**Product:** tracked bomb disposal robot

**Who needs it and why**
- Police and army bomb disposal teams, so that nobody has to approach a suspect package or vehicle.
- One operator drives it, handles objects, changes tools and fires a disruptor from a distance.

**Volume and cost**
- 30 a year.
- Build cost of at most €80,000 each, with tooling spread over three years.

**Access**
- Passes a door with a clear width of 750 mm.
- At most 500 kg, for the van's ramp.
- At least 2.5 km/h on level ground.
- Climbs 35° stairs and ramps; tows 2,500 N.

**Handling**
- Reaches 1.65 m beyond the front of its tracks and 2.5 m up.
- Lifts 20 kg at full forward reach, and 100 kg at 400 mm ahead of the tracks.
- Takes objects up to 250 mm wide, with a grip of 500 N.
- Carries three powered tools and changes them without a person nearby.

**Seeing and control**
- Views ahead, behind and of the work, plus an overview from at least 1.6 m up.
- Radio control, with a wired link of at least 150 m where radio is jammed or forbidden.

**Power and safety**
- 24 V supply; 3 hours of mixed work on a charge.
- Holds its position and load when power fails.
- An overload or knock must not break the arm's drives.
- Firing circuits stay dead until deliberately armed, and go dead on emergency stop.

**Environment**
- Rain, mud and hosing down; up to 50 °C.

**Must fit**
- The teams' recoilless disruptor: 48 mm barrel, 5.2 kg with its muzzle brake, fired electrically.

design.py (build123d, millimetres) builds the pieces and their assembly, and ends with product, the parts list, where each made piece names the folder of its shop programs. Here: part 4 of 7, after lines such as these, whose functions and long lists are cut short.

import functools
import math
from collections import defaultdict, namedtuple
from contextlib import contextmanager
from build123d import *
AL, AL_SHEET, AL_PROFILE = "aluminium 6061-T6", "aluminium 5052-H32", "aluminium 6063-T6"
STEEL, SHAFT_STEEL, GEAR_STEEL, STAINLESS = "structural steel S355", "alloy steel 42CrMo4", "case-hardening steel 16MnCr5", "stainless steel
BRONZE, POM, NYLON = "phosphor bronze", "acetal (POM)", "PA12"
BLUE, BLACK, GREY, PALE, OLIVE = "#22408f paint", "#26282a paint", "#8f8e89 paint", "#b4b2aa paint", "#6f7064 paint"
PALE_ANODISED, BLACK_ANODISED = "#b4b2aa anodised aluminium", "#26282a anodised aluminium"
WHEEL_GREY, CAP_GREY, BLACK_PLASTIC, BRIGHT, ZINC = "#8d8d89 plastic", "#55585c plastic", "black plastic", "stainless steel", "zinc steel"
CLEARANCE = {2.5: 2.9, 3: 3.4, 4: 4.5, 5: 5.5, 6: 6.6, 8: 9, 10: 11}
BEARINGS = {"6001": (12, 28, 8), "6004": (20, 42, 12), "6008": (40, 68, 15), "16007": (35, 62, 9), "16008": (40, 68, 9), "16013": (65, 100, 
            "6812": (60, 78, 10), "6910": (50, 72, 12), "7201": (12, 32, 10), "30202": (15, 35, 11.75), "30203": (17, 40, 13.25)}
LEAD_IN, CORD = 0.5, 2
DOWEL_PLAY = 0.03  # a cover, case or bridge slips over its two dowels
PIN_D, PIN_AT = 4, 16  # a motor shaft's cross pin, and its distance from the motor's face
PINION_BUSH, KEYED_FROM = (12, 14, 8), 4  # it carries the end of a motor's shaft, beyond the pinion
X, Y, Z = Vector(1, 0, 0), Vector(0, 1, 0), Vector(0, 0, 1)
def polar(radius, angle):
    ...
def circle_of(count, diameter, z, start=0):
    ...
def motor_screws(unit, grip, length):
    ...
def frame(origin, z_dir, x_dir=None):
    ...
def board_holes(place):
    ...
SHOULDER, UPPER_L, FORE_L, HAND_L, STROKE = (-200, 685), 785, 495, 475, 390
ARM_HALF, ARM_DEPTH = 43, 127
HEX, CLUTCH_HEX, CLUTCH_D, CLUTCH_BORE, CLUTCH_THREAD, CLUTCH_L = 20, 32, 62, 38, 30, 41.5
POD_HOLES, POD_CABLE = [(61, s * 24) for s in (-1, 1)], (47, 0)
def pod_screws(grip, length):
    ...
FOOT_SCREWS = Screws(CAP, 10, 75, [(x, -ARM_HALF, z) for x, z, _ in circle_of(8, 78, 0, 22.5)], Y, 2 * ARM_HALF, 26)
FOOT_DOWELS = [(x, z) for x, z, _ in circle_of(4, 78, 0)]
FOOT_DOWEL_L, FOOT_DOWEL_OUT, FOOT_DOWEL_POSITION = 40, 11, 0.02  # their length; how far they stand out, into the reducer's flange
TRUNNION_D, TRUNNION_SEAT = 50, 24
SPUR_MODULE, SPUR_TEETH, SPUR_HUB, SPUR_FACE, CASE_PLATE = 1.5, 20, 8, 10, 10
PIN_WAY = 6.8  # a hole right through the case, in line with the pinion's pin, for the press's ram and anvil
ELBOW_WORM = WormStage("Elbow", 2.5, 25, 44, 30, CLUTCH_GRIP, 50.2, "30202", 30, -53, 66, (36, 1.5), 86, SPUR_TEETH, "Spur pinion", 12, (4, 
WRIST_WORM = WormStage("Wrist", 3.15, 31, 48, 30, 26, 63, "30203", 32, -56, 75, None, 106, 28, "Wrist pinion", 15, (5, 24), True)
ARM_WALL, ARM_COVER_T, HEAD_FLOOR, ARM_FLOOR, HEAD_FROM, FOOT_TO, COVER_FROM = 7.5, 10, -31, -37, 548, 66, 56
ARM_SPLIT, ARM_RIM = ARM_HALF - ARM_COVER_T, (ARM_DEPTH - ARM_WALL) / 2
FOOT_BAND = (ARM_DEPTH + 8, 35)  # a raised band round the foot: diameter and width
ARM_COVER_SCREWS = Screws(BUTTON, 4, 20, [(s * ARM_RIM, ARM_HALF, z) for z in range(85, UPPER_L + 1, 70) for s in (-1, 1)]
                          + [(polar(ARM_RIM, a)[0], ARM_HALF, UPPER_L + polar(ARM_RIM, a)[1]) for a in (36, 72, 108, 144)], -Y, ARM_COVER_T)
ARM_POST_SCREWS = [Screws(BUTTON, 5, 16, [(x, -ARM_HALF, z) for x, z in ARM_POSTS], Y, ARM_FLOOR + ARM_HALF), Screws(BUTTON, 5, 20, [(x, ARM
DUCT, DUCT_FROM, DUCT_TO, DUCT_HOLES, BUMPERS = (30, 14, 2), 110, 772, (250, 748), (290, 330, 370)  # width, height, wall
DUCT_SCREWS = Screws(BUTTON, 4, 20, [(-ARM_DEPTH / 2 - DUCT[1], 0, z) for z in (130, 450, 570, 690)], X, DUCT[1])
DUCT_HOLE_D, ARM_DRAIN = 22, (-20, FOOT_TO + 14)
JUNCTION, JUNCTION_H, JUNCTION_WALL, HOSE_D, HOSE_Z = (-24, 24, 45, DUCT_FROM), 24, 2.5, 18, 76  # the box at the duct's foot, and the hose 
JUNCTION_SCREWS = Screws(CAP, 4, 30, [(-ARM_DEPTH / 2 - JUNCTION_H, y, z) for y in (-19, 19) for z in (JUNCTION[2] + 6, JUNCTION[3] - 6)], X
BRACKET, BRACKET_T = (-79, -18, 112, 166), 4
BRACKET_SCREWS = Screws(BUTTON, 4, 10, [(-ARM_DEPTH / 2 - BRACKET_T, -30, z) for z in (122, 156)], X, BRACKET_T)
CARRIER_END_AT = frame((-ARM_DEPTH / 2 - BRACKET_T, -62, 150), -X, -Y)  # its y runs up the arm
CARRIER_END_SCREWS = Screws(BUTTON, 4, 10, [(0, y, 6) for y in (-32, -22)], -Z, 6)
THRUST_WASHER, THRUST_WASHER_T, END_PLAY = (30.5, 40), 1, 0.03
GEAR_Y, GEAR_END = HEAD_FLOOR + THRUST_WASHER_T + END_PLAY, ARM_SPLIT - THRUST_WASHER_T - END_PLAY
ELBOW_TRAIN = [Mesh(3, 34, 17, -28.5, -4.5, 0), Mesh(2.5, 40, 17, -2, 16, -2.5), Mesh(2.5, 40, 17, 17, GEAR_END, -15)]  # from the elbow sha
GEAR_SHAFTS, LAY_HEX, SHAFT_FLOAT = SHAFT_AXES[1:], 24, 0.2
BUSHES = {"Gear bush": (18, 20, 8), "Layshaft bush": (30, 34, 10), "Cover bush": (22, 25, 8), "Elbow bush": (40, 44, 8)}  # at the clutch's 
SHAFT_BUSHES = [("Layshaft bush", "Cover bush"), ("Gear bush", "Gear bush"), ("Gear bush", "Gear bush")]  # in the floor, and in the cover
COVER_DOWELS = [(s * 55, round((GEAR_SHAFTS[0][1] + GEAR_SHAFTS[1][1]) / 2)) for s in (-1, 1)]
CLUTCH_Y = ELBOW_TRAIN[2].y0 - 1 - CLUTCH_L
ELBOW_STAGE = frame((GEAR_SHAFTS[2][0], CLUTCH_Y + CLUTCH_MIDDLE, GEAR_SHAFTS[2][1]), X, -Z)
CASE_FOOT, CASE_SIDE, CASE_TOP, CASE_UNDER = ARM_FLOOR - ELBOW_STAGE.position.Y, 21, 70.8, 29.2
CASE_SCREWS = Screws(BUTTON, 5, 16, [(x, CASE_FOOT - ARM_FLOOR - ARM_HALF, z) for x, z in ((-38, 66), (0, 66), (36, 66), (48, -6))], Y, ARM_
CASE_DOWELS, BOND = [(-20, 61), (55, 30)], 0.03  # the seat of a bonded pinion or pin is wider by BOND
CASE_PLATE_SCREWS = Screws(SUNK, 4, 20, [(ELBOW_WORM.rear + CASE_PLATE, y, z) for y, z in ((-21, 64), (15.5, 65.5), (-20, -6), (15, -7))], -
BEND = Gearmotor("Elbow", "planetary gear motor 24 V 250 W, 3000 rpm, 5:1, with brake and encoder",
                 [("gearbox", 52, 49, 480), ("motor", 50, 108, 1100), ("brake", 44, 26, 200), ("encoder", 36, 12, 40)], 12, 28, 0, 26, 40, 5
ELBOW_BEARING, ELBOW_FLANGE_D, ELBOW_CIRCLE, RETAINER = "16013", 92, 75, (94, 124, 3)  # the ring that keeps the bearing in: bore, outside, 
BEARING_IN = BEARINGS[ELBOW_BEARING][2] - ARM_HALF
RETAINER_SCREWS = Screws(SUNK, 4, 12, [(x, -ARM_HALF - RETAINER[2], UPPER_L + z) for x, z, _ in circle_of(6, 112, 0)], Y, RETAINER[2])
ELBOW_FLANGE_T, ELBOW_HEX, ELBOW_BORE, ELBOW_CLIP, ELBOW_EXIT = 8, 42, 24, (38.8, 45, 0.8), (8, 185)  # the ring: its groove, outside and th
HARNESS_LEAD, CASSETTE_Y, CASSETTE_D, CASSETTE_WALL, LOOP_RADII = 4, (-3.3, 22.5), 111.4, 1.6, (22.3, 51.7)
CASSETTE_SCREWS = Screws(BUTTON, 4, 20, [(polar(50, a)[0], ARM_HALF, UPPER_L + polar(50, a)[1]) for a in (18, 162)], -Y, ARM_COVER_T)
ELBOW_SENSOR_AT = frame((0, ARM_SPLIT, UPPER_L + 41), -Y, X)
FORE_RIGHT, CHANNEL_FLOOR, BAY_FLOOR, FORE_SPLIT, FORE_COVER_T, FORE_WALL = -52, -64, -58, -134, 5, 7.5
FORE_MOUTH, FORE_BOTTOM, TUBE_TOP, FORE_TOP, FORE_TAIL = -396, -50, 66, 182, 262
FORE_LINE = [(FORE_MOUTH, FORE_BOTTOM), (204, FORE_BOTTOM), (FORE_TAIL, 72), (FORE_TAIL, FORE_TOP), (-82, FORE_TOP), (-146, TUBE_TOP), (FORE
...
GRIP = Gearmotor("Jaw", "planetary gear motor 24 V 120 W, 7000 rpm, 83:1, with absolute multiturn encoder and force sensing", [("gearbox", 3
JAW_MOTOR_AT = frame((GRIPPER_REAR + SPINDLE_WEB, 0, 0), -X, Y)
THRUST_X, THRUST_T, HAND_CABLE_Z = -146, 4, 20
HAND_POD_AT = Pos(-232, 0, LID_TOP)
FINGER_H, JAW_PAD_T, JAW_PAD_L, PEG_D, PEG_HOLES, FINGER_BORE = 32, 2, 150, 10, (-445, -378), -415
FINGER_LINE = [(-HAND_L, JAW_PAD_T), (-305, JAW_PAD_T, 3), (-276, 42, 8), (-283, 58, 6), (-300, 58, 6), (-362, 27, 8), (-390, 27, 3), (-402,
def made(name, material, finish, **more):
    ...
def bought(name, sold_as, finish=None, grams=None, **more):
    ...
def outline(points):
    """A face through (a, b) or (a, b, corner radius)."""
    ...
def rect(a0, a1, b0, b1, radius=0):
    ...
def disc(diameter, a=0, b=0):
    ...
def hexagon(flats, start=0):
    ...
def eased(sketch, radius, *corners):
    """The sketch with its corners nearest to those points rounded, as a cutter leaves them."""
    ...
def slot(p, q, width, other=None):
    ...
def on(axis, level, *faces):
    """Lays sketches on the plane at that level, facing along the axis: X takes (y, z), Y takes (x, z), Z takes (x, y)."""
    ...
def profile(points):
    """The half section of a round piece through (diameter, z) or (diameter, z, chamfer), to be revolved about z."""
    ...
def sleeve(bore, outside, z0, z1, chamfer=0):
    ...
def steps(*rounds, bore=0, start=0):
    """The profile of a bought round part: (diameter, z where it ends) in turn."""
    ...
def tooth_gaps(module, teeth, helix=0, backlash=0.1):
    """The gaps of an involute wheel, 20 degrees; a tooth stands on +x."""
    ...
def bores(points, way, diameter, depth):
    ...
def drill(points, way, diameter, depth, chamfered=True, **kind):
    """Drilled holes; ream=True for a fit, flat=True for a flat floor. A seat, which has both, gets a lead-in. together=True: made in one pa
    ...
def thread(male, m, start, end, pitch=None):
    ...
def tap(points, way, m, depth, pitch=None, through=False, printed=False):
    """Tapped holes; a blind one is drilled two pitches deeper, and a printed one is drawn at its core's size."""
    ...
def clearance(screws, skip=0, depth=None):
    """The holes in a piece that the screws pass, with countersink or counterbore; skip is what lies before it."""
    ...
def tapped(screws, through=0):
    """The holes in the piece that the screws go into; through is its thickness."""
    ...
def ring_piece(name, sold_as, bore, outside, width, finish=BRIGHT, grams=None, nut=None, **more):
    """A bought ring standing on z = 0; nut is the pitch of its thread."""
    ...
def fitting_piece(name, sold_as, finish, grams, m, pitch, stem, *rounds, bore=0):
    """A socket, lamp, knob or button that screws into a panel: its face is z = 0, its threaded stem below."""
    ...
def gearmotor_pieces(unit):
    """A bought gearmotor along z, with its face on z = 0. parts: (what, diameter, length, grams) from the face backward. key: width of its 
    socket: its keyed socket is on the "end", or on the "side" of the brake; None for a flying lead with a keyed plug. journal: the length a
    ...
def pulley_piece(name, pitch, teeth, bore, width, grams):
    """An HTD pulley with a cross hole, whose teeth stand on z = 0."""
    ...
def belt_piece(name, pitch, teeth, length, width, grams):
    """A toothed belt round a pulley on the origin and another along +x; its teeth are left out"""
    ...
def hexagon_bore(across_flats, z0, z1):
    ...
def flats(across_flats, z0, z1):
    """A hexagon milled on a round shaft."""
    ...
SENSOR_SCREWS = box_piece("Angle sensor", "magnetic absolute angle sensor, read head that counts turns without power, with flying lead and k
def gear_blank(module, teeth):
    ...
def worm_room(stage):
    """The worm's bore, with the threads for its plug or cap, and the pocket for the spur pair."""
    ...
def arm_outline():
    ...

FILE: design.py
@made("Upper arm", AL, BLACK)
def make_upper_arm():
    inner, (_, seat, width), dowel_z, case_x = ARM_DEPTH / 2 - ARM_WALL, BEARINGS[ELBOW_BEARING], COVER_DOWELS[0][1], ELBOW_STAGE.position.X + CASE_UNDER - 1.2
    boss = lambda s: [(s * inner, dowel_z - s * 22, 12), (s * (inner - 10), dowel_z, 8), (s * inner, dowel_z + s * 22, 12)]
    case_end = round(ELBOW_STAGE.position.Z - ELBOW_WORM.front + 13)
    with BuildPart() as p:
        extrude(on(Y, -ARM_HALF, arm_outline()), ARM_HALF + ARM_SPLIT)
        band_ends = [(s * ARM_DEPTH / 2, math.sqrt(FOOT_BAND[0] ** 2 - ARM_DEPTH ** 2) / 2) for s in (-1, 1)]
        extrude(on(Y, -ARM_HALF, eased(arm_outline() + disc(FOOT_BAND[0]), 20, *band_ends)), FOOT_BAND[1])
        for floor, top in ((ELBOW_TRAIN[0].y0 - 0.5, (UPPER_L + inner, inner)), (HEAD_FLOOR, (UPPER_L - 54, 12))):  # the floor is thicker behind the elbow's bearing
            extrude(on(Y, floor, outline([(-inner, FOOT_TO, 12), (inner, FOOT_TO, 12), *boss(1), (inner, *top), (-inner, *top), *boss(-1)])), ARM_SPLIT - floor, mode=Mode.SUBTRACT)
        extrude(on(Y, ARM_FLOOR, outline([(-inner, FOOT_TO, 12), (inner, FOOT_TO, 12), (inner, case_end, 12), (case_x, case_end, 12), (case_x, HEAD_FROM, 6), (-inner, HEAD_FROM, 12)])), HEAD_FLOOR - ARM_FLOOR, mode=Mode.SUBTRACT)
        extrude(on(Y, BEARING_IN, disc(seat - 6, 0, UPPER_L)), -BEARING_IN, mode=Mode.SUBTRACT)
        drill([(0, -ARM_HALF, UPPER_L)], Y, seat, width, flat=True, ream=True)
        drill([(x, ARM_SPLIT, z) for x, z in COVER_DOWELS], -Y, 8, 13, ream=True)
        drill([(x, ARM_SPLIT, z) for x, z in FOOT_DOWELS], -Y, 10, FOOT_DOWEL_L - FOOT_DOWEL_OUT - ARM_COVER_T, ream=True, together=True)
        drill([(ELBOW_STAGE * Pos(x, CASE_FOOT, z)).position for x, z in CASE_DOWELS], -Y, 8, ARM_FLOOR + ARM_HALF, ream=True)
        drill([(0, -ARM_HALF, 0)], Y, TRUNNION_D, TRUNNION_SEAT + 1, flat=True, ream=True)
        for (x, z), (bush, _) in zip(GEAR_SHAFTS, SHAFT_BUSHES):
            drill([(x, HEAD_FLOOR, z)], -Y, *BUSHES[bush][1:], flat=True, ream=True)
        clearance(FOOT_SCREWS, depth=ARM_HALF + ARM_SPLIT)
        clearance(ARM_POST_SCREWS[0])
        clearance(CASE_SCREWS.moved(ELBOW_STAGE))
        tapped(ARM_COVER_SCREWS)
        tapped(DUCT_SCREWS._replace(points=DUCT_SCREWS.points[:-1]), ARM_WALL)
        tapped(DUCT_SCREWS._replace(points=DUCT_SCREWS.points[-1:]))  # the head is solid behind it
        for screws in (RETAINER_SCREWS, BRACKET_SCREWS, JUNCTION_SCREWS):
            tapped(screws)
        drill([(ARM_DEPTH / 2, *ARM_DRAIN)], -X, 4, ARM_WALL)
        tap([(-ARM_DEPTH / 2, 0, z) for z in BUMPERS], X, 6, ARM_WALL, through=True)
        drill([(-ARM_DEPTH / 2, 0, z) for z in DUCT_HOLES], X, DUCT_HOLE_D, ARM_WALL)
    return p.part


@made("Upper arm cover", AL, BLACK)
def make_upper_arm_cover():
    """It ends short of the shoulder's flange, and so comes off with the arm in place."""
    with BuildPart() as p:
        extrude(on(Y, ARM_SPLIT, arm_outline() - rect(-ARM_DEPTH, ARM_DEPTH, -ARM_DEPTH, COVER_FROM + 0.5)), ARM_COVER_T)
        drill([(0, ARM_SPLIT, UPPER_L)], Y, *BUSHES["Elbow bush"][1:], flat=True, ream=True)
        clearance(CASSETTE_SCREWS)
        for (x, z), (_, bush) in zip(GEAR_SHAFTS, SHAFT_BUSHES):
            drill([(x, ARM_SPLIT, z)], Y, *BUSHES[bush][1:], flat=True, ream=True)
        drill([(x, ARM_SPLIT, z) for x, z in COVER_DOWELS], Y, 8 + DOWEL_PLAY, ARM_COVER_T, ream=True)
        clearance(ARM_COVER_SCREWS)
        clearance(ARM_POST_SCREWS[1])
        tapped(SENSOR_SCREWS.moved(ELBOW_SENSOR_AT))
    return p.part


@made("Arm foot plate", AL, BLACK)
def make_arm_foot_plate():
    with BuildPart() as p:
        extrude(on(Y, ARM_SPLIT, arm_outline() & rect(-ARM_DEPTH, ARM_DEPTH, -ARM_DEPTH, COVER_FROM)), ARM_COVER_T)
        clearance(FOOT_SCREWS, ARM_HALF + ARM_SPLIT)
        drill([(x, ARM_HALF, z) for x, z in FOOT_DOWELS], -Y, 10, ARM_COVER_T, ream=True, together=True)
    return p.part


@made("Arm post", AL, "aluminium")
def make_arm_post():
    length = ARM_SPLIT - ARM_FLOOR
    with BuildPart() as p:
        revolve(sleeve(0, 12, 0, length, LEAD_IN))
        tap([(0, 0, 0)], Z, 5, 12)
        tap([(0, 0, length)], -Z, 5, 12)
    return p.part


@made("Cable duct", AL_PROFILE, BLACK)
def make_cable_duct():
    (width, height, wall), top = DUCT, -ARM_DEPTH / 2 - DUCT[1]
    with BuildPart() as p:
        extrude(on(Z, DUCT_FROM, rect(top, top + height, -width / 2, width / 2) - rect(top + wall, 0, wall - width / 2, width / 2 - wall)), DUCT_TO - DUCT_FROM)
        clearance(DUCT_SCREWS, depth=wall)
        drill([(top, 0, z) for z in BUMPERS], X, CLEARANCE[6], wall)
    return p.part


@made("Duct cap", NYLON, BLACK)
def make_duct_cap():
    (width, height, wall), top = DUCT, -ARM_DEPTH / 2 - DUCT[1]
    with BuildPart() as p:
        extrude(on(Z, DUCT_TO, rect(top, top + height, -width / 2, width / 2)), wall)
        extrude(on(Z, DUCT_TO, rect(top + wall + 0.1, top + height, wall + 0.1 - width / 2, width / 2 - wall - 0.1)), -6)
    return p.part


@made("Junction box", NYLON, BLACK)
def make_junction_box():
    """The leads pass through it from the hose into the duct; it drains through a notch at its foot."""
    (y0, y1, z0, z1), face, wall = JUNCTION, -ARM_DEPTH / 2, JUNCTION_WALL
    with BuildPart() as p:
        extrude(on(X, face, rect(*JUNCTION, 3)), -JUNCTION_H)
        chamfer(p.faces().sort_by(Axis.X)[0].edges(), 1)
        extrude(on(X, face, rect(y0 + wall, y1 - wall, z0 + 12, z1 - 12, 2) + rect(y0 + 11, y1 - 11, z0 + wall, z1 - wall, 2)), wall - JUNCTION_H, mode=Mode.SUBTRACT)
        extrude(on(X, face, rect(y0 + 11, y1 - 11, z1 - 6, z1)), DUCT[2] - DUCT[1], mode=Mode.SUBTRACT)
        extrude(on(X, face, rect(-2, 2, z0, z0 + 6)), -2, mode=Mode.SUBTRACT)
        drill([(face - JUNCTION_H / 2 + 0.5, y0, HOSE_Z)], Y, HOSE_D + 0.5, wall)
        clearance(JUNCTION_SCREWS)
    return p.part


@made("Carrier bracket", STAINLESS, BLACK)
def make_carrier_bracket():
    with BuildPart() as p:
        extrude(on(X, -ARM_DEPTH / 2, rect(*BRACKET, 3)), -BRACKET_T)
        clearance(BRACKET_SCREWS)
        tapped(CARRIER_END_SCREWS.moved(CARRIER_END_AT), BRACKET_T)
    return p.part


@made("Bearing retainer", STAINLESS, "steel")
def make_bearing_retainer():
    bore, outside, thickness = RETAINER
    with BuildPart() as p:
        extrude(on(Y, -ARM_HALF, disc(outside, 0, UPPER_L) - disc(bore, 0, UPPER_L)), -thickness)
        clearance(RETAINER_SCREWS)
    return p.part


@made("Harness cassette", NYLON, BLACK_PLASTIC)
def make_harness_cassette():
    """A crescent round the elbow's shaft. Its floor shields the leads from the elbow gear, and its hollow side from the layshaft's"""
    (y0, y1), wall, gear = CASSETTE_Y, CASSETTE_WALL, gear_blank(ELBOW_TRAIN[1].module, ELBOW_TRAIN[1].wheel) + 2
    crescent = lambda inset: disc(CASSETTE_D - 2 * inset, 0, UPPER_L) - disc(gear + 2 * inset, *GEAR_SHAFTS[0])
    with BuildPart() as p:
        extrude(on(Y, y0, crescent(0) - disc(BUSHES["Elbow bush"][0] + 1.4, 0, UPPER_L)), y1 - y0)
        extrude(on(Y, y0 + wall, crescent(wall)), y1 - y0, mode=Mode.SUBTRACT)
        extrude(on(Y, y0, rect(-ARM_DEPTH, -44, UPPER_L - 60, UPPER_L - 10)), y1 - y0, mode=Mode.SUBTRACT)  # where the leads come in
        extrude(on(Y, y1 - 4, *[disc(10.6, x, z) for x, _, z in CASSETTE_SCREWS.points]), ARM_SPLIT - y1 + 4)
        tap([(x, ARM_SPLIT, z) for x, _, z in CASSETTE_SCREWS.points], -Y, CASSETTE_SCREWS.m, ARM_SPLIT - y1 + 4, through=True, printed=True)
    return p.part


@bought("Carrier end", "end bracket for a 24 mm cable carrier", BLACK_PLASTIC, 40)
def make_carrier_end():
    with BuildPart() as p:
        extrude(rect(-17, 17, -38, 15, 2), CARRIER_END_SCREWS.grip)
        extrude(on(Y, -15, rect(-17, 17, 0, 34, 2) - disc(25, 0, 18)), 30)
        clearance(CARRIER_END_SCREWS)
    return p.part


@made("Elbow gear case", AL, "aluminium")
def make_elbow_gear_case():
    front, rear, lobe = ELBOW_WORM.front, ELBOW_WORM.rear, ELBOW_WORM.room / 2 + 0.5
    with BuildPart() as p:
        extrude(on(Y, CASE_FOOT, outline([(front, CASE_UNDER, 2), (lobe, CASE_UNDER, 12), (lobe, -12, 2), (rear, -12), (rear, CASE_TOP), (front, CASE_TOP, 2)]) - disc(ELBOW_WORM.room)), CASE_SIDE - CASE_FOOT)
        worm_room(ELBOW_WORM)
        drill([(ELBOW_WORM.pin_at, CASE_FOOT, ELBOW_WORM.centres)], Y, PIN_WAY, CASE_SIDE - CASE_FOOT)
        tapped(CASE_SCREWS)
        drill([(x, CASE_FOOT, z) for x, z in CASE_DOWELS], Y, 8 + DOWEL_PLAY, 7, ream=True)
        tapped(CASE_PLATE_SCREWS)
    return p.part


@made("Elbow motor plate", AL, "aluminium")
def make_elbow_motor_plate():
    with BuildPart() as p:
        extrude(on(X, ELBOW_WORM.rear, rect(CASE_FOOT + 0.5, CASE_SIDE + 2, -13, CASE_TOP, 2) - disc(BEND.pilot + 0.2, 0, ELBOW_WORM.motor_z)), CASE_PLATE)
        clearance(CASE_PLATE_SCREWS)
        clearance(motor_screws(BEND, CASE_PLATE, 20).moved(ELBOW_WORM.motor_at))
    return p.part


def train_gear(mesh, teeth, across_flats, hub, start=None, end=None, holes=0):
    """A gear of the elbow's train, whose z is the arm's y. Its hub runs from start to end, and spaces it on its hexagon shaft; holes lighten it."""
    tip, bore, z0, z1 = gear_blank(mesh.module, teeth), across_flats + 0.05, mesh.y0, mesh.y1
    low, high = [(hub, start), (hub, z0)] if start else [], [(hub, z1), (hub, end)] if end else []
    with BuildPart() as p:
        revolve(profile([(bore, start or z0, LEAD_IN), *low, (tip, z0), (tip, z1), *high, (bore, end or z1)]))
        extrude(on(Z, z0, tooth_gaps(mesh.module, teeth, backlash=0.15)), z1 - z0, mode=Mode.SUBTRACT)
        hexagon_bore(bore, start or z0, end or z1)
        if holes:
            drill(circle_of(6, 60, z1), -Z, holes, z1 - z0)
    return p.part


@made("Elbow gear", GEAR_STEEL, "steel")
def make_elbow_gear():
    return train_gear(ELBOW_TRAIN[0], ELBOW_TRAIN[0].wheel, ELBOW_HEX, 72, BEARING_IN)


@made("Elbow pinion", GEAR_STEEL, "steel")
def make_elbow_pinion():
    return train_gear(ELBOW_TRAIN[0], ELBOW_TRAIN[0].pinion, LAY_HEX, 36, GEAR_Y)


@made("Layshaft gear", GEAR_STEEL, "steel")
def make_layshaft_gear():
    return train_gear(ELBOW_TRAIN[1], ELBOW_TRAIN[1].wheel, LAY_HEX, 34, ELBOW_TRAIN[0].y1, GEAR_END, 18)


@made("Middle pinion", GEAR_STEEL, "steel")
def make_middle_pinion():
    return train_gear(ELBOW_TRAIN[1], ELBOW_TRAIN[1].pinion, HEX, 34, GEAR_Y, ELBOW_TRAIN[2].y0)


@made("Middle gear", GEAR_STEEL, "steel")
def make_middle_gear():
    return train_gear(ELBOW_TRAIN[2], ELBOW_TRAIN[2].wheel, HEX, 0, holes=18)


@made("Clutch pinion", GEAR_STEEL, "steel")
def make_clutch_pinion():
    return train_gear(ELBOW_TRAIN[2], ELBOW_TRAIN[2].pinion, HEX, 29, CLUTCH_Y + CLUTCH_L)


def gear_shaft(across_flats, corners, bushes):
    """Its z is the arm's y."""
    (left, _, deep), (right, _, high) = (BUSHES[name] for name in bushes)
    start, end, low, top = HEAD_FLOOR - deep + 0.3, ARM_SPLIT + high - 0.3, HEAD_FLOOR + SHAFT_FLOAT, ARM_SPLIT - SHAFT_FLOAT
    with BuildPart() as p:
        revolve(profile([(0, start), (left - 0.04, start, LEAD_IN), (left - 0.04, low), (corners, low), (corners, top, 0.4), (right - 0.04, top), (right - 0.04, end, LEAD_IN), (0, end)]))
        flats(across_flats, low, top)
    return p.part


@made("Layshaft", SHAFT_STEEL, "steel")
def make_layshaft():
    return gear_shaft(LAY_HEX, 27.6, SHAFT_BUSHES[0])


@made("Gear shaft", SHAFT_STEEL, "steel")
def make_gear_shaft():
    return gear_shaft(HEX, 23, SHAFT_BUSHES[1])


@made("Gear spacer", SHAFT_STEEL, "steel")
def make_gear_spacer():
    with BuildPart() as p:
        revolve(sleeve(23.2, THRUST_WASHER[1], 0, CLUTCH_Y - GEAR_Y, 0.3))
    return p.part


@made("Elbow shaft", SHAFT_STEEL, ZINC)
def make_elbow_shaft():
    """From the forearm's right face, at z = 0, through the upper arm; a spiral ring keeps the gear on its hexagon, and the harness runs in its bore."""
    level = lambda y: y - FORE_RIGHT
    clip, end, groove = level(ELBOW_TRAIN[0].y1), level(ARM_SPLIT + BUSHES["Elbow bush"][2] - 0.3), ELBOW_CLIP[2] + 0.2
    seat, journal, hex_from = BEARINGS[ELBOW_BEARING][0], BUSHES["Elbow bush"][0] - 0.04, level(BEARING_IN) - 0.2
    with BuildPart() as p:
        revolve(profile([(ELBOW_BORE, -3, 1), (29.97, -3, LEAD_IN), (29.97, 0), (ELBOW_FLANGE_D, 0, LEAD_IN), (ELBOW_FLANGE_D, ELBOW_FLANGE_T, LEAD_IN), (72, ELBOW_FLANGE_T), (72, level(-ARM_HALF)),
                         (seat, level(-ARM_HALF)), (seat, hex_from, LEAD_IN), (48, hex_from), (48, clip - 1, 1), (journal, clip - 1), (journal, clip), (ELBOW_CLIP[0], clip), (ELBOW_CLIP[0], clip + groove),
                         (journal, clip + groove), (journal, end, LEAD_IN), (ELBOW_BORE, end)]))
        flats(ELBOW_HEX, hex_from, clip - 1)
        tap([(x, -z, 0) for x, _, z in ELBOW_SCREWS.points], Z, ELBOW_SCREWS.m, level(-ARM_HALF), through=True)
        drill([(x, -z, 0) for x, z in ELBOW_DOWELS], Z, 8, level(-ARM_HALF), ream=True, together=True)
        drill([(*polar(20, -ELBOW_EXIT[1]), level(ELBOW_EXIT[0]))], Vector(*polar(-1, -ELBOW_EXIT[1]), 0), 20, 16)  # deburred; the leads are potted in it
    return p.part


# ---- Forearm
gearmotor_pieces(REACH)
gearmotor_pieces(PITCH_MOTOR)
fitting_piece("Grease nipple", "grease nipple DIN 71412 M6", BRIGHT, 4, 6, 1, 6, (9, 4), (5, 9), (6.5, 13))
fitting_piece("Arming key", "sealed key switch, two poles, 24 V 4 A, whose key comes out when safe", BRIGHT, 45, 16, 1.5, 24, (22, 3), (14, 7))


@bought("Gib screw", "acetal thrust screw M10 x 16", BLACK_PLASTIC, 2)
def make_gib_screw():
    """Its tip is z = 0."""
    with BuildPart() as p:
        revolve(sleeve(0, GIB_M, 0, GIB_L, 1))
        extrude(on(Z, GIB_L, hexagon(5)), -4, mode=Mode.SUBTRACT)
        thread(True, GIB_M, (0, 0, 0), (0, 0, GIB_L))
    return p.part


def fore_outline():
    return outline([FORE_LINE[0], *[(*c, 6) for c in FORE_LINE[1:5]], (*FORE_LINE[5], 11), FORE_LINE[6]])


def harness_outline(play):
    return disc(52 - 2 * play) + rect(play - 9.8, 9.8 - play, 0, 50) + rect(play - 22, 22 - play, 45 + play, TUBE_TOP + 2 - play, 8.5 - play)


@made("Harness cover", STAINLESS, "steel")
def make_harness_cover():
    """It shuts the harness off from the rear slide, which passes over it"""
    with BuildPart() as p:
        extrude(on(Y, CHANNEL_FLOOR + HARNESS_RECESS, harness_outline(0.3)), -HARNESS_COVER_T)
        clearance(HARNESS_SCREWS)
    return p.part


@made("Forearm", AL, BLACK)
def make_forearm():
    """A channel for the telescope, with a bay above it for boards and motor; both are open to the left."""
    (low, high), lid = CHANNEL, FORE_TOP - FORE_WALL
    tail = [(199.3, low, 11), (FORE_TAIL - FORE_WALL, 73.7, 11), (FORE_TAIL - FORE_WALL, lid, 11)]
    bay = outline([(-133, TUBE_TOP + 8, 11), (BULKHEAD[0] - 5, TUBE_TOP + 8, 11), (BULKHEAD[0] - 5, lid, 11), (-77.6, lid, 11)])
    room = outline([(FORE_MOUTH - 1, low), *tail, (-77.6, lid, 11), (-137.4, TUBE_TOP, 11), (SLIDE[1] - 10, TUBE_TOP), (SLIDE[1] - 10, high), (FORE_MOUTH - 1, high)])
    with BuildPart() as p:
        extrude(on(Y, FORE_SPLIT, fore_outline()), FORE_RIGHT - FORE_SPLIT)
        extrude(on(Y, FORE_SPLIT, room), CHANNEL_FLOOR - FORE_SPLIT, mode=Mode.SUBTRACT)
        extrude(on(Y, FORE_SPLIT, bay), BAY_FLOOR - FORE_SPLIT, mode=Mode.SUBTRACT)
        extrude(on(Y, FORE_SPLIT, rect(-26, 26, high - 12, TUBE_TOP + 20)), CHANNEL_FLOOR - FORE_SPLIT, mode=Mode.SUBTRACT)
        extrude(on(Y, FORE_SPLIT, rect(-HARNESS_GROOVE / 2, HARNESS_GROOVE / 2, 0, TUBE_TOP + 22, 6.5)), HARNESS_FLOOR - FORE_SPLIT, mode=Mode.SUBTRACT)
        extrude(on(Y, CHANNEL_FLOOR, harness_outline(0)), HARNESS_RECESS, mode=Mode.SUBTRACT)
        tapped(HARNESS_SCREWS, FORE_RIGHT - CHANNEL_FLOOR - HARNESS_RECESS)
        drill([(0, FORE_RIGHT, 0)], -Y, 30, FORE_RIGHT - CHANNEL_FLOOR, flat=True, ream=True)
        drill([(x, CHANNEL_FLOOR, z) for x, z in ELBOW_DOWELS], Y, 8, FORE_RIGHT - CHANNEL_FLOOR, ream=True, together=True)
        for spot, way, wall, reach in GIBS:
            tap([Vector(spot) + way * reach], -way, GIB_M, wall, through=True)
        for screws in (ELBOW_SCREWS, BULKHEAD_SCREWS, *GUIDE_TOP_SCREWS):
            clearance(screws)
        tapped(FORE_COVER_SCREWS)
        tapped(HEAD_PLATE_SCREWS, FORE_WALL)
        tap(board_holes(FORE_BOARDS_AT), Y, 3, FORE_RIGHT - BAY_FLOOR, through=True)
        tap([(x, y, TUBE_TOP) for x, y in NIPPLES], -Z, 6, FORE_WALL, through=True)
        tap([(FORE_TAIL, *spot) for spot in (TAIL_SOCKET, ARMING_KEY)], -X, 16, FORE_WALL, 1.5, through=True)
        for _, m, x, y in FIRING_FITTINGS:
            tap([(FIRING_FACE * Pos(x, y, 0)).position], -FACE_WAY, m, FORE_WALL + 3, 1.5, through=True)
    return p.part


@made("Forearm cover", AL, BLACK)
def make_forearm_cover():
    with BuildPart() as p:
        extrude(on(Y, FORE_LEFT, fore_outline()), FORE_COVER_T)
        clearance(FORE_COVER_SCREWS)
        tapped(MOUNT_SCREWS, FORE_COVER_T)
    return p.part


def tube_section(grow=0, radius=0):
    return rect(TUBE_Y - TUBE[0] / 2 - grow, TUBE_Y + TUBE[0] / 2 + grow, TUBE_Z - TUBE[1] / 2 - grow, TUBE_Z + TUBE[1] / 2 + grow, radius)


@made("Telescope tube", AL, PALE_ANODISED)
def make_telescope_tube():
    with BuildPart() as p:
        extrude(on(X, TUBE_FRONT, tube_section(0, 8) - tube_section(-TUBE[2], 8 - TUBE[2])), TUBE_REAR - TUBE_FRONT)
        for screws in SLIDE_SCREWS:
            tapped(screws, TUBE[2])
    return p.part


@made("Tube flange", AL, PALE_ANODISED)
def make_tube_flange():
    with BuildPart() as p:
        holes = [disc(PITCH_MOTOR.pilot + 0.2, 0, WRIST_WORM.motor_z), disc(LEAD_WAY, *HAND_LEADS[1:]), disc(10, *PITCH_CABLE)]
        extrude(on(X, WRIST_WORM.rear, rect(PITCH_OUT, PITCH_RIGHT, -PITCH_R, PITCH_TOP, 2) - holes), CASE_PLATE)
        clearance(PITCH_PLATE_SCREWS)
        clearance(motor_screws(PITCH_MOTOR, CASE_PLATE, 16).moved(WRIST_WORM.motor_at))
    return p.part

@made("Front guide", POM, "white plastic")
def make_front_guide():
    with BuildPart() as p:
        extrude(on(X, FORE_MOUTH, rect(FORE_SPLIT, CHANNEL_FLOOR, *CHANNEL) - tube_section(GUIDE_PLAY, 8 + GUIDE_PLAY)), GUIDE_L)
        for screws in GUIDE_TOP_SCREWS:
            tapped(screws, CHANNEL[1] - TUBE_Z - TUBE[1] / 2 - GUIDE_PLAY)
        for spot, way, wall, reach in GIBS:
            drill([Vector(spot) + way * (reach - wall)], -way, GIB_M + 1, reach - wall - GUIDE_PLAY)
        tapped(WIPER_SCREWS)
        extrude(on(X, FORE_MOUTH, tube_section(GREASE_RING[0], 8 + GREASE_RING[0])), GREASE_RING[1], mode=Mode.SUBTRACT)
        for x, y in NIPPLES:
            over_corner = TUBE_Z + TUBE[1] / 2 - 8 + math.sqrt(11 ** 2 - (abs(y - TUBE_Y) - TUBE[0] / 2 + 8) ** 2)
            drill([(x, y, CHANNEL[1])], -Z, GREASE_WAY, CHANNEL[1] - over_corner + 8)
            drill([(FORE_MOUTH, y, round(over_corner, 1))], X, GREASE_WAY, x - FORE_MOUTH)
    return p.part


def wiper_outline(gap):
    return rect(FORE_LEFT, FORE_RIGHT, FORE_BOTTOM, TUBE_TOP, 4) - tube_section(gap, 8 + gap)


@made("Wiper frame", AL, BLACK)
def make_wiper_frame():
    with BuildPart() as p:
        extrude(on(X, FORE_MOUTH - WIPER_T - LIP_T, wiper_outline(0.8)), WIPER_T)
        clearance(WIPER_SCREWS, depth=WIPER_T)
    return p.part


@made("Wiper lip", "felt", "black rubber")
def make_wiper_lip():
    """Greased felt, which lies on the tube all round."""
    with BuildPart() as p:
        extrude(on(X, FORE_MOUTH - LIP_T, wiper_outline(0)), LIP_T)
        clearance(WIPER_SCREWS, WIPER_T)
    return p.part


@made("Rear slide", POM, "white plastic")
def make_rear_slide():
    """Its pocket is cut to the measured tube. The coiled lead passes through its upper bore."""
    with BuildPart() as p:
        extrude(on(X, SLIDE[0], rect(FORE_SPLIT + SLIDE_PLAY, CHANNEL_FLOOR - SLIDE_PLAY, CHANNEL[0] + SLIDE_PLAY, CHANNEL[1] - SLIDE_PLAY, 4)), SLIDE[1] - SLIDE[0])
        extrude(on(X, SLIDE[0], tube_section(0, 8)), TUBE_REAR - SLIDE[0], mode=Mode.SUBTRACT)
        drill([NUT_AT.position], -X, NUT_D, SLIDE[1] - TUBE_REAR, flat=True)
        drill([(SLIDE[1], TUBE_Y, COIL_Z)], -X, COIL_D + COIL_LEAD + 6, SLIDE[1] - TUBE_REAR, flat=True)
        tapped(NUT_SCREWS.moved(NUT_AT))
        for screws in SLIDE_SCREWS:
            clearance(screws)
    return p.part


@made("Coil rod", STAINLESS, BRIGHT)
def make_coil_rod():
    """Its z = 0 is the bulkhead's front"""
    diameter, length, stud = COIL_ROD
    with BuildPart() as p:
        revolve(sleeve(0, diameter, -stud, length, LEAD_IN))
        thread(True, diameter, (0, 0, -stud), (0, 0, 0))
    return p.part


LEAD_SCREW = "lead screw Tr20 x 4 with machined end and bronze flange nut"


@bought("Lead screw", LEAD_SCREW, "steel", 950)
def make_lead_screw():
    """Its z = 0 is the bulkhead's front."""
    with BuildPart() as p:
        revolve(steps((SCREW_D, -2), (17, 0), (12, REACH_NUT_AT + 5), start=TUBE_REAR - STROKE - BULKHEAD[0] - 3))
        thread(True, 12, (0, 0, REACH_NUT_AT - 0.5), (0, 0, REACH_NUT_AT + 5), 1)
        bores([(6, 0, REACH_PULLEY_AT + REACH_PULLEY_W / 2)], -X, PIN_D, 12)
    return p.part


@bought("Lead nut", LEAD_SCREW, "bronze", 240)
def make_lead_nut():
    with BuildPart() as p:
        revolve(steps((NUT_D - 0.1, 0), NUT_FLANGE, bore=SCREW_D + 0.1, start=TUBE_REAR + 1 - SLIDE[1]))
        extrude(Sketch([rect(-NUT_D, NUT_D, *sorted((s * 20, s * NUT_D))) for s in (-1, 1)]), NUT_FLANGE[1], mode=Mode.SUBTRACT)
        clearance(NUT_SCREWS)
    return p.part


@made("Bulkhead", AL, "aluminium")
def make_bulkhead():
    """It carries the lead screw's two bearings and the telescope's motor."""
    _, seat, width = BEARINGS["7201"]
    with BuildPart() as p:
        extrude(on(X, BULKHEAD[0], rect(FORE_SPLIT + 0.2, CHANNEL_FLOOR, CHANNEL[0] + 0.5, BULKHEAD_TOP, 3)), BULKHEAD[1] - BULKHEAD[0])
        for x, way in zip(BULKHEAD, (X, -X)):
            drill([(x, TUBE_Y, SCREW_Z)], way, seat, width, flat=True, ream=True)
        drill([(BULKHEAD[0], TUBE_Y, SCREW_Z)], X, 25, BULKHEAD[1] - BULKHEAD[0], flat=True)
        drill([(BULKHEAD[0], TUBE_Y, REACH_MOTOR_Z)], X, 54, REACH_MOTOR_AT.position.X - BULKHEAD[0], flat=True)
        drill([(BULKHEAD[0], TUBE_Y, REACH_MOTOR_Z)], X, REACH.pilot + 0.1, BULKHEAD[1] - BULKHEAD[0], flat=True)
        clearance(motor_screws(REACH, REACH_WALL, 16).moved(REACH_MOTOR_AT))
        tapped(BULKHEAD_SCREWS)
        tap([(BULKHEAD[0], TUBE_Y, COIL_Z)], X, COIL_ROD[0], BULKHEAD[1] - BULKHEAD[0], through=True)
        tap([(BULKHEAD[0], *BUFFER_AT)], X, 6, BULKHEAD[1] - BULKHEAD[0], through=True)
    return p.part


@made("Belt flange", STAINLESS, "steel")
def make_belt_flange():
    with BuildPart() as p:
        extrude(disc(42) - disc(12.2), BELT_FLANGE_T)
    return p.part


pulley_piece("Telescope pulley", 5, REACH_PULLEYS[0], 12, REACH_PULLEY_W, 40)
belt_piece("Telescope belt", 5, REACH_PULLEYS, REACH_BELT, REACH_BELT_W, 20)
ring_piece("Lock nut M12", "slotted lock nut KM1, M12 x 1", 12, 22, 4, grams=7, nut=1)
ring_piece("Shim 12", "shim DIN 988 12 x 18 x 0.5", 12, 18, 0.5)


# ---- Wrist pitch
def pitch_outline():
    return outline([(WRIST_WORM.front, -PITCH_R, PITCH_R), (WRIST_WORM.rear, -PITCH_R), (WRIST_WORM.rear, PITCH_TOP), (WRIST_WORM.front, PITCH_TOP, 3)])


def plate_screws(cover):
    """Those of the tube flange's screws that go into the cover, or into the housing."""
    return PITCH_PLATE_SCREWS._replace(points=[p for p in PITCH_PLATE_SCREWS.points if (p[1] < PITCH_LEFT) == cover])


@made("Pitch housing", AL, GREY)
def make_pitch_housing():
    seat, (x, y, z) = BEARINGS["16008"][1], HAND_LEADS
    with BuildPart() as p:
        extrude(on(Y, PITCH_LEFT, pitch_outline()), PITCH_RIGHT - PITCH_LEFT)
        drill([(0, PITCH_LEFT, 0)], Y, WRIST_WORM.room, WHEEL_ROOM_FLOOR - PITCH_LEFT, flat=True)
        extrude(on(Y, PITCH_LEFT, slot((x, z), (WRIST_WORM.rear + LEAD_WAY, z), LEAD_WAY + 1)), y + LEAD_WAY / 2 - PITCH_LEFT, mode=Mode.SUBTRACT)
        drill([(0, WHEEL_ROOM_FLOOR, 0)], Y, seat, -HUB_BEARING - WHEEL_ROOM_FLOOR, flat=True, ream=True)
        drill([(0, PITCH_RIGHT, 0)], -Y, seat - 8, PITCH_RIGHT + HUB_BEARING, flat=True)
        worm_room(WRIST_WORM)
        drill([(WRIST_WORM.rear - WRIST_WORM.pocket, 0, WRIST_WORM.motor_z)], -X, PINION_BUSH[1], PINION_BUSH[2] + 0.5, flat=True, ream=True)
        drill([(WRIST_WORM.pin_at, PITCH_LEFT, WRIST_WORM.centres)], Y, PIN_WAY, -PITCH_LEFT)
        tap(PIN_PLUG.points, -Y, PIN_PLUG.m, 12)
        drill([(WRIST_WORM.pin_at, PITCH_RIGHT - 12, WRIST_WORM.centres)], -Y, PIN_WAY, PITCH_RIGHT - 12)
        for screws in (plate_screws(False), PITCH_COVER_SCREWS, SENSOR_SCREWS.moved(PITCH_SENSOR_AT)):
            tapped(screws)
        drill([(a, PITCH_LEFT, b) for a, b in PITCH_DOWELS], Y, 6, 9, ream=True)
        drill([(WRIST_WORM.rear, *PITCH_CABLE)], -X, 10, 32)
    return p.part


@made("Pitch cover", AL, "#4b4c4a paint")
def make_pitch_cover():
    """It carries the hub's second bearing."""
    _, seat, width = BEARINGS["16007"]
    with BuildPart() as p:
        extrude(on(Y, PITCH_OUT, pitch_outline() - disc(54) - disc(LEAD_WAY, *HAND_LEADS[::2])), PITCH_COVER_T)
        drill([(0, PITCH_LEFT, 0)], -Y, seat, width, flat=True, ream=True)
        drill([(x, PITCH_LEFT, z) for x, z in PITCH_DOWELS], -Y, 6 + DOWEL_PLAY, PITCH_COVER_T, ream=True)
        clearance(PITCH_COVER_SCREWS)
        tapped(plate_screws(True))
        tapped(PITCH_CAP_SCREWS)
    return p.part


@made("Pitch cap", NYLON, GREY)
def make_pitch_cap():
    """Under it the hand's leads bend into the pitch shaft, in whose bore they twist."""
    far, top = (HAND_LEADS[0] - 3, HAND_LEADS[2]), PITCH_OUT - PITCH_CAP_H
    with BuildPart() as p:
        extrude(on(Y, top, slot((0, 0), far, PITCH_CAP_D, 30)), PITCH_CAP_H)
        fillet(p.faces().sort_by(Axis.Y)[0].edges(), 2)
        extrude(on(Y, PITCH_OUT, slot((0, 0), far, PITCH_CAP_D - 26, 25)), 2.5 - PITCH_CAP_H, mode=Mode.SUBTRACT)
        clearance(PITCH_CAP_SCREWS)
    return p.part


@made("Pitch shaft", SHAFT_STEEL, "bronze")
def make_pitch_shaft():
    """From the wrist's left face, at z = 0, through the hub; the hand's leads run straight through its bore."""
    level = lambda z: z + WRIST_SIDE - TUBE_Y
    start, drive_from, nut, m = level(HUB_ENDS[0]), level(PITCH_HEX_FROM), level(HUB_ENDS[1]), PITCH_NUT[0]
    end = nut + PITCH_NUT[2] + 1
    with BuildPart() as p:
        revolve(profile([(PITCH_BORE, -3, 1), (19.97, -3, LEAD_IN), (19.97, 0), (76, 0, LEAD_IN), (76, 7, LEAD_IN), (35, 7), (35, start), (PITCH_JOURNAL - 0.03, start), (PITCH_JOURNAL - 0.03, drive_from, LEAD_IN), (27.6, drive_from),
                         (27.6, nut - 2.5, 2), (18.4, nut - 2.5), (18.4, nut - 0.5), (m, nut - 0.5), (m, end, 0.6), (PITCH_BORE, end, 1)]))
        thread(True, m, (0, 0, nut - 0.5), (0, 0, end), 1)
        flats(PITCH_HEX, drive_from, nut - 2.5)
        clearance(WRIST_SCREWS.within(frame((0, WRIST_SIDE, 0), -Y, X)))
        drill([(x, z, WRIST_SCREWS.grip) for x, z in WRIST_DOWELS], -Z, 8, WRIST_SCREWS.grip, ream=True, together=True)
    return p.part


ring_piece("Lock nut M20", "slotted lock nut KM4, M20 x 1", *PITCH_NUT, grams=19, nut=1)


# ---- Disruptor and sight
@bought("Disruptor", "recoilless water-jet disruptor with muzzle brake", "#9d9fa0 paint", 4300)
def make_disruptor():
    with BuildPart() as p:
        revolve(profile([(0, -480), (BARREL_D, -480), (BARREL_D, -42), (58, -42, 3), (58, 100, 3), (44, 100), (44, 180), (52, 180, 2), (52, 250, 2), (26, 250), (26, 288, 2), (0, 288)]))
    return p.part


@bought("Muzzle brake", "recoilless water-jet disruptor with muzzle brake", "#45474d paint", 900)
def make_muzzle_brake():
    with BuildPart() as p:
        revolve(profile([(30, -635), (72, -635, 16), (72, -480, 4), (0, -480), (0, -490), (52, -490), (52, -612), (30, -622)]))
        for z in (-585, -550, -515):
            for angle in range(0, 360, 60):
                bores([(*polar(37, angle), z)], Vector(*polar(-1, angle), 0), 19, 16)
    return p.part


@bought("Sight", "red-dot sight with camera 12 V", "#3b3d41 paint", 850)
def make_sight():
    with BuildPart() as p:
        with Locations(frame((0, SIGHT_Y, SIGHT_Z), X)):
            add(revolve(profile([(0, -208), (40, -208), (42, -214), (52, -214, 1), (52, -190), (44, -188), (44, -125), (58, -120), (58, -40, 3), (0, -40)]), mode=Mode.PRIVATE))
        extrude(on(Z, BARREL_Z + SADDLE_HALF + RAIL_T, rect(-160, -85, SIGHT_Y - 12, SIGHT_Y + 12, 3)), 20)
        extrude(on(Z, SIGHT_Z, disc(26, -158, SIGHT_Y)), 34)
        extrude(on(Y, SIGHT_Y - 33, disc(22, -158, SIGHT_Z)), 66)
        tapped(SIGHT_SCREWS)
    return p.part


@made("Accessory plate", AL, BLACK)
def make_accessory_plate():
    with BuildPart() as p:
        extrude(on(Y, FORE_LEFT - MOUNT_T, rect(*MOUNT, 8) - [disc(10, x, z) for x, _, z in FORE_COVER_SCREWS.points]), MOUNT_T)
        clearance(MOUNT_SCREWS)
        clearance(SADDLE_SCREWS)
    return p.part


def on_saddle(screws):
    return screws._replace(points=[(0, y, z) for x, y, z in screws.points if x == SADDLES[0]])


@made("Barrel collar", AL, BLACK)
def make_barrel_collar():
    with BuildPart() as p:
        extrude(on(X, -SADDLE_T / 2, rect(CLAMP_FACE, FORE_LEFT - MOUNT_T, BARREL_Z - SADDLE_HALF, BARREL_Z + SADDLE_HALF, 2) - rect(BARREL_Y - SLIT / 2, BARREL_Y + SLIT / 2, 0, BARREL_Z)), SADDLE_T)
        drill([(-SADDLE_T / 2, BARREL_Y, BARREL_Z)], X, BARREL_D, SADDLE_T, flat=True)
        clearance(on_saddle(CLAMP_SCREWS), 4, CLAMP_SCREWS.grip - 4 - SLIT)
        for screws in (SADDLE_SCREWS, CLAMP_SCREWS, CLAMP_PLATE_SCREWS, RAIL_SCREWS):
            tapped(on_saddle(screws))
    return p.part


@made("Clamp plate", AL_SHEET, BLACK)
def make_clamp_plate():
    with BuildPart() as p:
        extrude(on(Y, CLAMP_FACE - 4, rect(SADDLES[0] - SADDLE_T / 2, SADDLES[1] + SADDLE_T / 2, BARREL_Z - SADDLE_HALF, BARREL_Z + SADDLE_HALF, 4) - rect(SADDLES[0] + 20, SADDLES[1] - 25, BARREL_Z - 18, BARREL_Z + 18, 4)), 4)
        clearance(CLAMP_SCREWS, depth=4)
        clearance(CLAMP_PLATE_SCREWS)
    return p.part


@made("Sight rail", AL, BLACK)
def make_sight_rail():
    with BuildPart() as p:
        extrude(on(Z, BARREL_Z + SADDLE_HALF, rect(SADDLES[0] - SADDLE_T / 2, SADDLES[1] + SADDLE_T / 2, BARREL_Y + 1, -150, 3)), RAIL_T)
        clearance(RAIL_SCREWS)
        clearance(SIGHT_SCREWS)
    return p.part


# ---- Wrist roll
gearmotor_pieces(ROLL)
gearmotor_pieces(GRIP)
SLIP_RING = "capsule slip ring, 18 ways, 5 A"


def wrist_section(grow=0, side=True):
    y, z, cut = -WRIST_SIDE + grow, WRIST_HALF + grow, 20 + 0.6 * grow
    octagon = outline([(a * u, b * v, 3) for a, b, flip in ((1, 1, 1), (-1, 1, -1), (-1, -1, 1), (1, -1, -1)) for u, v in [(y, z - cut), (y - cut, z)][::flip]])
    return eased(octagon + disc(SIDE_D + 2 * grow, ROLL_MOTOR_Y), 10.5 - grow, *[(35, s * SIDE_D / 2) for s in (-1, 1)]) if side else octagon


@made("Wrist body", AL, PALE)
def make_wrist_body():
    _, seat, width = BEARINGS["6910"]
    front, rear = ROLL_BEARINGS
    with BuildPart() as p:
        extrude(on(X, SIDE_FRONT, wrist_section()), WRIST_REAR - SIDE_FRONT)
        extrude(on(X, WRIST_FRONT, wrist_section(side=False)), SIDE_FRONT - WRIST_FRONT)
        extrude(on(X, rear + width, disc(ROLL_ROOM)), WRIST_REAR - rear - width, mode=Mode.SUBTRACT)
        extrude(on(X, ROLL_BUSH_X, disc(SIDE_D - 12, ROLL_MOTOR_Y)), WRIST_REAR - ROLL_BUSH_X, mode=Mode.SUBTRACT)
        extrude(on(X, -8, slot(*ROLL_LEAD_WAY)), WRIST_REAR + 8, mode=Mode.SUBTRACT)
        drill([(ROLL_BUSH_X, ROLL_MOTOR_Y, 0)], -X, PINION_BUSH[1], PINION_BUSH[2] + 0.5, flat=True, ream=True)
        drill([(WRIST_FRONT, 0, 0)], X, seat, front + width - WRIST_FRONT, flat=True, ream=True)
        drill([(rear + width, 0, 0)], -X, seat, width, chamfered=False, flat=True, ream=True)  # the room behind it, 1 mm wider, leads the bearing in
        drill([(WRIST_FRONT, 0, 0)], X, seat - 5, rear - WRIST_FRONT, flat=True)
        drill([(0, WRIST_SIDE, 0)], Y, 20, 11, flat=True, ream=True)
        drill([(x, WRIST_SIDE, z) for x, z in WRIST_DOWELS], Y, 8, 6.5, ream=True, together=True)
        tapped(WRIST_SCREWS, 21)
        tapped(WRIST_PLATE_SCREWS)
    return p.part


@made("Wrist plate", AL, PALE)
def make_wrist_plate():
    with BuildPart() as p:
        extrude(on(X, WRIST_REAR, wrist_section() - disc(24.4) - disc(ROLL.pilot + 0.2, ROLL_MOTOR_Y) - disc(12, *WRIST_CABLE)), WRIST_PLATE_T)
        clearance(WRIST_PLATE_SCREWS)
        clearance(motor_screws(ROLL, WRIST_PLATE_T, 12).moved(ROLL_MOTOR_AT))
        tapped(SLIP_RING_SCREWS, WRIST_PLATE_T)
        tap([(CAP_FROM, y, z) for y, z in CAP_POSTS], -X, 4, WRIST_PLATE_T, through=True)
    return p.part


@made("Wrist cap", NYLON, PALE)
def make_wrist_cap():
    with BuildPart() as p:
        extrude(on(X, CAP_FROM, wrist_section()), CAP_END - CAP_FROM)
        chamfer(p.faces().sort_by(Axis.X)[-1].edges(), 2)
        extrude(on(X, CAP_FROM, wrist_section(-CAP_WALL)), CAP_END - CAP_FROM - CAP_SCREWS.grip, mode=Mode.SUBTRACT)
        clearance(CAP_SCREWS)
    return p.part


def roll_square(play=0):
    return rect(*[s * (ROLL_SQUARE + play) / 2 for s in (-1, 1, -1, 1)])


@made("Roll spindle", SHAFT_STEEL, ZINC)
def make_roll_spindle():
    """The jaw's motor lies in its bore."""
    web, shoulder, end = GRIPPER_REAR + SPINDLE_WEB, ROLL_BEARINGS[0], SPINDLE_END
    neck, start = ROLL_FACE[1] - 3, ROLL_FACE[1] - 0.5
    with BuildPart() as p:
        revolve(profile([(GRIP.pilot + 0.05, GRIPPER_REAR), (82, GRIPPER_REAR, 1), (82, WRIST_FRONT - 1, 1), (55, WRIST_FRONT - 1), (55, shoulder, LEAD_IN), (SPINDLE, shoulder),
                         (SPINDLE, neck), (47.8, neck), (47.8, start), (SPINDLE, start), (SPINDLE, end, 1), (SPINDLE_BORE, end, LEAD_IN), (SPINDLE_BORE, web), (GRIP.pilot + 0.05, web)]))
        clearance(FLANGE_SCREWS.within(ALONG_HAND))
        clearance(motor_screws(GRIP, SPINDLE_WEB, 10).moved(JAW_MOTOR_AT).within(ALONG_HAND))
        drill([(0, HAND_CABLE_Z, GRIPPER_REAR)], Z, 3.8, SPINDLE_WEB)
        thread(True, SPINDLE, (0, 0, start), (0, 0, end), 1.5)
        extrude(on(Z, end, disc(2 * SPINDLE) - roll_square()), SQUARE_FROM - 0.5 - end, mode=Mode.SUBTRACT)
    return p.part


@made("Roll gear", SHAFT_STEEL, "steel")
def make_roll_gear():
    """Its long hub bears on the rear bearing"""
    (z0, z1), tip, start, bore = ROLL_FACE, gear_blank(SPUR_MODULE, ROLL_TEETH), ROLL_BEARINGS[1] + BEARINGS["6910"][2], ROLL_SQUARE + 0.05
    with BuildPart() as p:
        revolve(profile([(SPINDLE + 0.1, start, LEAD_IN), (56, start, LEAD_IN), (56, z0), (tip, z0), (tip, z1), (bore, z1), (bore, SQUARE_FROM), (SPINDLE + 0.1, SQUARE_FROM)]))
        extrude(on(Z, z0, tooth_gaps(SPUR_MODULE, ROLL_TEETH)), z1 - z0, mode=Mode.SUBTRACT)
        extrude(on(Z, SQUARE_FROM, roll_square(0.05) & disc(SPINDLE + 0.1)), z1 - SQUARE_FROM, mode=Mode.SUBTRACT)
    return p.part


@made("Bearing spacer", STEEL, "steel")
def make_bearing_spacer():
    """It is faced to the measured distance between the body's shoulders, so that the nut doesn't load the balls"""
    with BuildPart() as p:
        revolve(sleeve(SPINDLE + 0.2, 55, ROLL_BEARINGS[0] + BEARINGS["6910"][2], ROLL_BEARINGS[1], LEAD_IN))
    return p.part


@bought("Spindle nut", "ring nut M50 x 1.5, 63 x 10, with four face holes", "blackened steel", 90)
def make_spindle_nut():
    (outside, height), (pin, radius, depth) = ROLL_NUT, ROTOR_PIN
    with BuildPart() as p:
        revolve(sleeve(SPINDLE, outside, 0, height))
        thread(False, SPINDLE, (0, 0, 0), (0, 0, height), 1.5)
        bores(circle_of(4, 2 * radius, height), -Z, pin, depth)
    return p.part


@bought("Slip ring rotor", SLIP_RING, BLACK_PLASTIC, 25)
def make_slip_ring_rotor():
    """Its arm has a pin that the spindle's nut takes along, so that it comes off with the wrist plate; its leads' plugs lie in the spindle."""
    (pin, radius, depth), end = ROTOR_PIN, SPINDLE_END
    with BuildPart() as p:
        revolve(steps((SPINDLE_BORE - 0.1, WRIST_REAR - 0.2), (12, 70), start=end - 2))
        extrude(on(Z, end, slot((0, 0), (0, radius), 6)), 3)
        extrude(on(Z, end, disc(pin - 0.05, 0, radius)), 1 - depth)
    return p.part


@bought("Slip ring stator", SLIP_RING, BLACK_PLASTIC, 45)
def make_slip_ring_stator():
    with BuildPart() as p:
        revolve(steps((24, CAP_FROM), (42, CAP_FROM + 3), (22, 76), bore=12.1, start=WRIST_REAR))
        clearance(SLIP_RING_SCREWS.within(ALONG_HAND))
    return p.part


# ---- Gripper
def kite():
    return outline([(x, -y, r) for x, y, r in KITE] + KITE[::-1])


def yoke_room(grow=0):
    return rect(NOSE_REAR - grow, BLOCK_FRONT + grow, -CROSSHEAD_HALF - 0.1, CROSSHEAD_HALF + 0.1, 4.5)


def link_pivots(z):
    return [(x, s * y, z) for x, y in (INNER_PIVOT, OUTER_PIVOT) for s in (-1, 1)]

@made("Gripper body", AL, PALE)
def make_gripper_body():
    with BuildPart() as p:
        extrude(on(Z, -GRIPPER_HALF, kite()), GRIPPER_HALF - LINK_ROOM)
        posts = eased(rect(-150, GRIPPER_REAR, -62, 62) + rect(BLOCK_FRONT, GRIPPER_REAR, -BLOCK_HALF, BLOCK_HALF), 4.5, (-150, -BLOCK_HALF), (-150, BLOCK_HALF))
        extrude(on(Z, -LINK_ROOM, kite() & posts, rect(GRIPPER_NOSE, NOSE_REAR, -18, 18, 2)), 2 * LINK_ROOM)
        extrude(on(Z, -LINK_ROOM, rect(BLOCK_FRONT, GRIPPER_REAR, -BLOCK_HALF, BLOCK_HALF)), LINK_ROOM + GRIPPER_HALF)
        extrude(on(Z, -YOKE_ROOM, yoke_room()), YOKE_ROOM, mode=Mode.SUBTRACT)
        drill([(GRIPPER_REAR, 0, 0)], -X, 26.5, GRIPPER_REAR - THRUST_X + THRUST_T, flat=True)
        drill([(GRIPPER_REAR, 0, 0)], -X, JAW_SCREW_D + 0.5, GRIPPER_REAR - BLOCK_FRONT)
        drill([(GRIPPER_NOSE, 0, 0)], X, 8, NOSE_REAR - GRIPPER_NOSE, ream=True)
        drill([(GRIPPER_REAR, 0, HAND_CABLE_Z)], -X, 4, GRIPPER_REAR - BLOCK_FRONT)
        drill(link_pivots(-LINK_ROOM), -Z, LINK_PIN, GRIPPER_HALF - LINK_ROOM, ream=True)
        tapped(FLANGE_SCREWS)
        tapped(LID_SCREWS)
    return p.part


@made("Gripper lid", AL, PALE)
def make_gripper_lid():
    with BuildPart() as p:
        extrude(on(Z, LINK_ROOM, kite() - rect(BLOCK_FRONT - 1.5, 0, -BLOCK_HALF - 1.5, BLOCK_HALF + 1.5, 4)), LID_TOP - LINK_ROOM)
        extrude(on(Z, LINK_ROOM, yoke_room(0.5)), YOKE_ROOM - LINK_ROOM, mode=Mode.SUBTRACT)
        extrude(on(Z, LID_TOP, slot((HAND_POD_AT.position.X + POD_CABLE[0], 0), (BLOCK_FRONT, 0), 7)), -4.5, mode=Mode.SUBTRACT)
        drill(link_pivots(LID_TOP), -Z, LINK_PIN + 0.05, LID_TOP - LINK_ROOM, ream=True)
        clearance(LID_SCREWS)
        clearance(pod_screws(LID_TOP - YOKE_ROOM, 16).moved(HAND_POD_AT))
    return p.part


@made("Crosshead", BRONZE, "bronze")
def make_crosshead():
    """The jaw screw's nut."""
    x = CRANK_PIN[0]
    with BuildPart() as p:
        extrude(rect(x - CROSSHEAD_L / 2, x + CROSSHEAD_L / 2, -NUT_HALF, NUT_HALF), LINK_ROOM, both=True)
        extrude(yoke_boss(-0.02), LINK_ROOM + YOKE_T, both=True)
        tap([(x + CROSSHEAD_L / 2, 0, 0)], -X, JAW_SCREW_D, CROSSHEAD_L, through=True)
    return p.part


def yoke_boss(grow=0):
    half = YOKE_BOSS / 2 + grow
    return rect(CRANK_PIN[0] - half, CRANK_PIN[0] + half, -half, half, 3.5)


@made("Crosshead yoke", "tool steel O1", "blackened steel")
def make_crosshead_yoke():
    x, y = CRANK_PIN
    with BuildPart() as p:
        extrude(rect(x - CROSSHEAD_L / 2, x + CROSSHEAD_L / 2, -CROSSHEAD_HALF, CROSSHEAD_HALF, 5) - yoke_boss()
                - [slot((x, s * (INNER_PIVOT[1] - JAW_CRANK - 0.5)), (x, s * (y + 1.5)), CRANK_ROLLER + 0.08) for s in (-1, 1)], YOKE_T)
    return p.part


@made("Jaw screw", SHAFT_STEEL, "steel")
def make_jaw_screw():
    """On the motor's axis, from its face. Its head lies between two thrust bearings, so that the gearbox gives only torque"""
    level = lambda x: GRIPPER_REAR + SPINDLE_WEB - x
    head, start, end = level(THRUST_X), level(BLOCK_FRONT) + 1, level(NOSE_REAR) - 0.5
    with BuildPart() as p:
        revolve(profile([(0, GRIP.reach + 0.5), (GRIP.shaft, GRIP.reach + 0.5), (GRIP.shaft, SPINDLE_WEB + THRUST_T, LEAD_IN), (22, SPINDLE_WEB + THRUST_T, LEAD_IN), (22, head), (JAW_SCREW_D - 0.03, head), (JAW_SCREW_D - 0.03, start - 4),
                         (9.6, start - 4), (9.6, start), (JAW_SCREW_D, start), (JAW_SCREW_D, end, 1), (7.95, end), (7.95, end + 14, LEAD_IN), (0, end + 14)]))
        thread(True, JAW_SCREW_D, (0, 0, start), (0, 0, end))
        drill([(11, 0, PIN_AT)], -X, PIN_D, 22, ream=True)
    return p.part


def gripper_link(crank=None):
    """From its pivot on the origin toward -x."""
    with BuildPart() as p:
        extrude(slot((0, 0), (-LINK_L, 0), LINK_W) + (slot((0, 0), crank, LINK_W - 1, 16) if crank else []), LINK_T / 2, both=True)
        drill([(x, 0, LINK_T / 2) for x in (0, -LINK_L)], -Z, LINK_PIN + 2, LINK_T, ream=True)
        if crank:
            drill([(*crank, LINK_T / 2)], -Z, LINK_PIN + BOND, LINK_T, ream=True)
    return p.part


@made("Outer link", STAINLESS, PALE)
def make_outer_link():
    return gripper_link()


@made("Inner link", STAINLESS, PALE)
def make_inner_link():
    return gripper_link(polar(JAW_CRANK, LINK_SWING / 2 - 90 - LINK_CLOSED))


@made("Finger", "aluminium 7075-T6", PALE)
def make_finger():
    eyes = [(x + LINK_REACH[0], y + LINK_REACH[1], FINGER_H / 2) for x, y in (INNER_PIVOT, OUTER_PIVOT)]
    with BuildPart() as p:
        extrude(outline(FINGER_LINE), FINGER_H / 2, both=True)
        extrude(rect(eyes[0][0] - LINK_W / 2 - 1, 0, -1, 70), LINK_ROOM, both=True, mode=Mode.SUBTRACT)
        drill(eyes, -Z, LINK_PIN, FINGER_H, ream=True)
        drill([(x, JAW_PAD_T, 0) for x in (*PEG_HOLES, FINGER_BORE)], Y, PEG_D + 0.5, 27)  # the outer two take a tool's pegs
    return p.part


@made("Jaw pad", "rubber NBR", "black rubber")
def make_jaw_pad():
    with BuildPart() as p:
        extrude(on(Y, 0, rect(-HAND_L, JAW_PAD_L - HAND_L, -FINGER_H / 2, FINGER_H / 2, 1) - [disc(PEG_D + 2, x) for x in (*PEG_HOLES, FINGER_BORE)]), JAW_PAD_T)
    return p.part


ring_piece("Crank roller", "hardened bearing inner ring 8 x 12 x 6", LINK_PIN + 0.04, CRANK_ROLLER, YOKE_T - 0.2, grams=3)
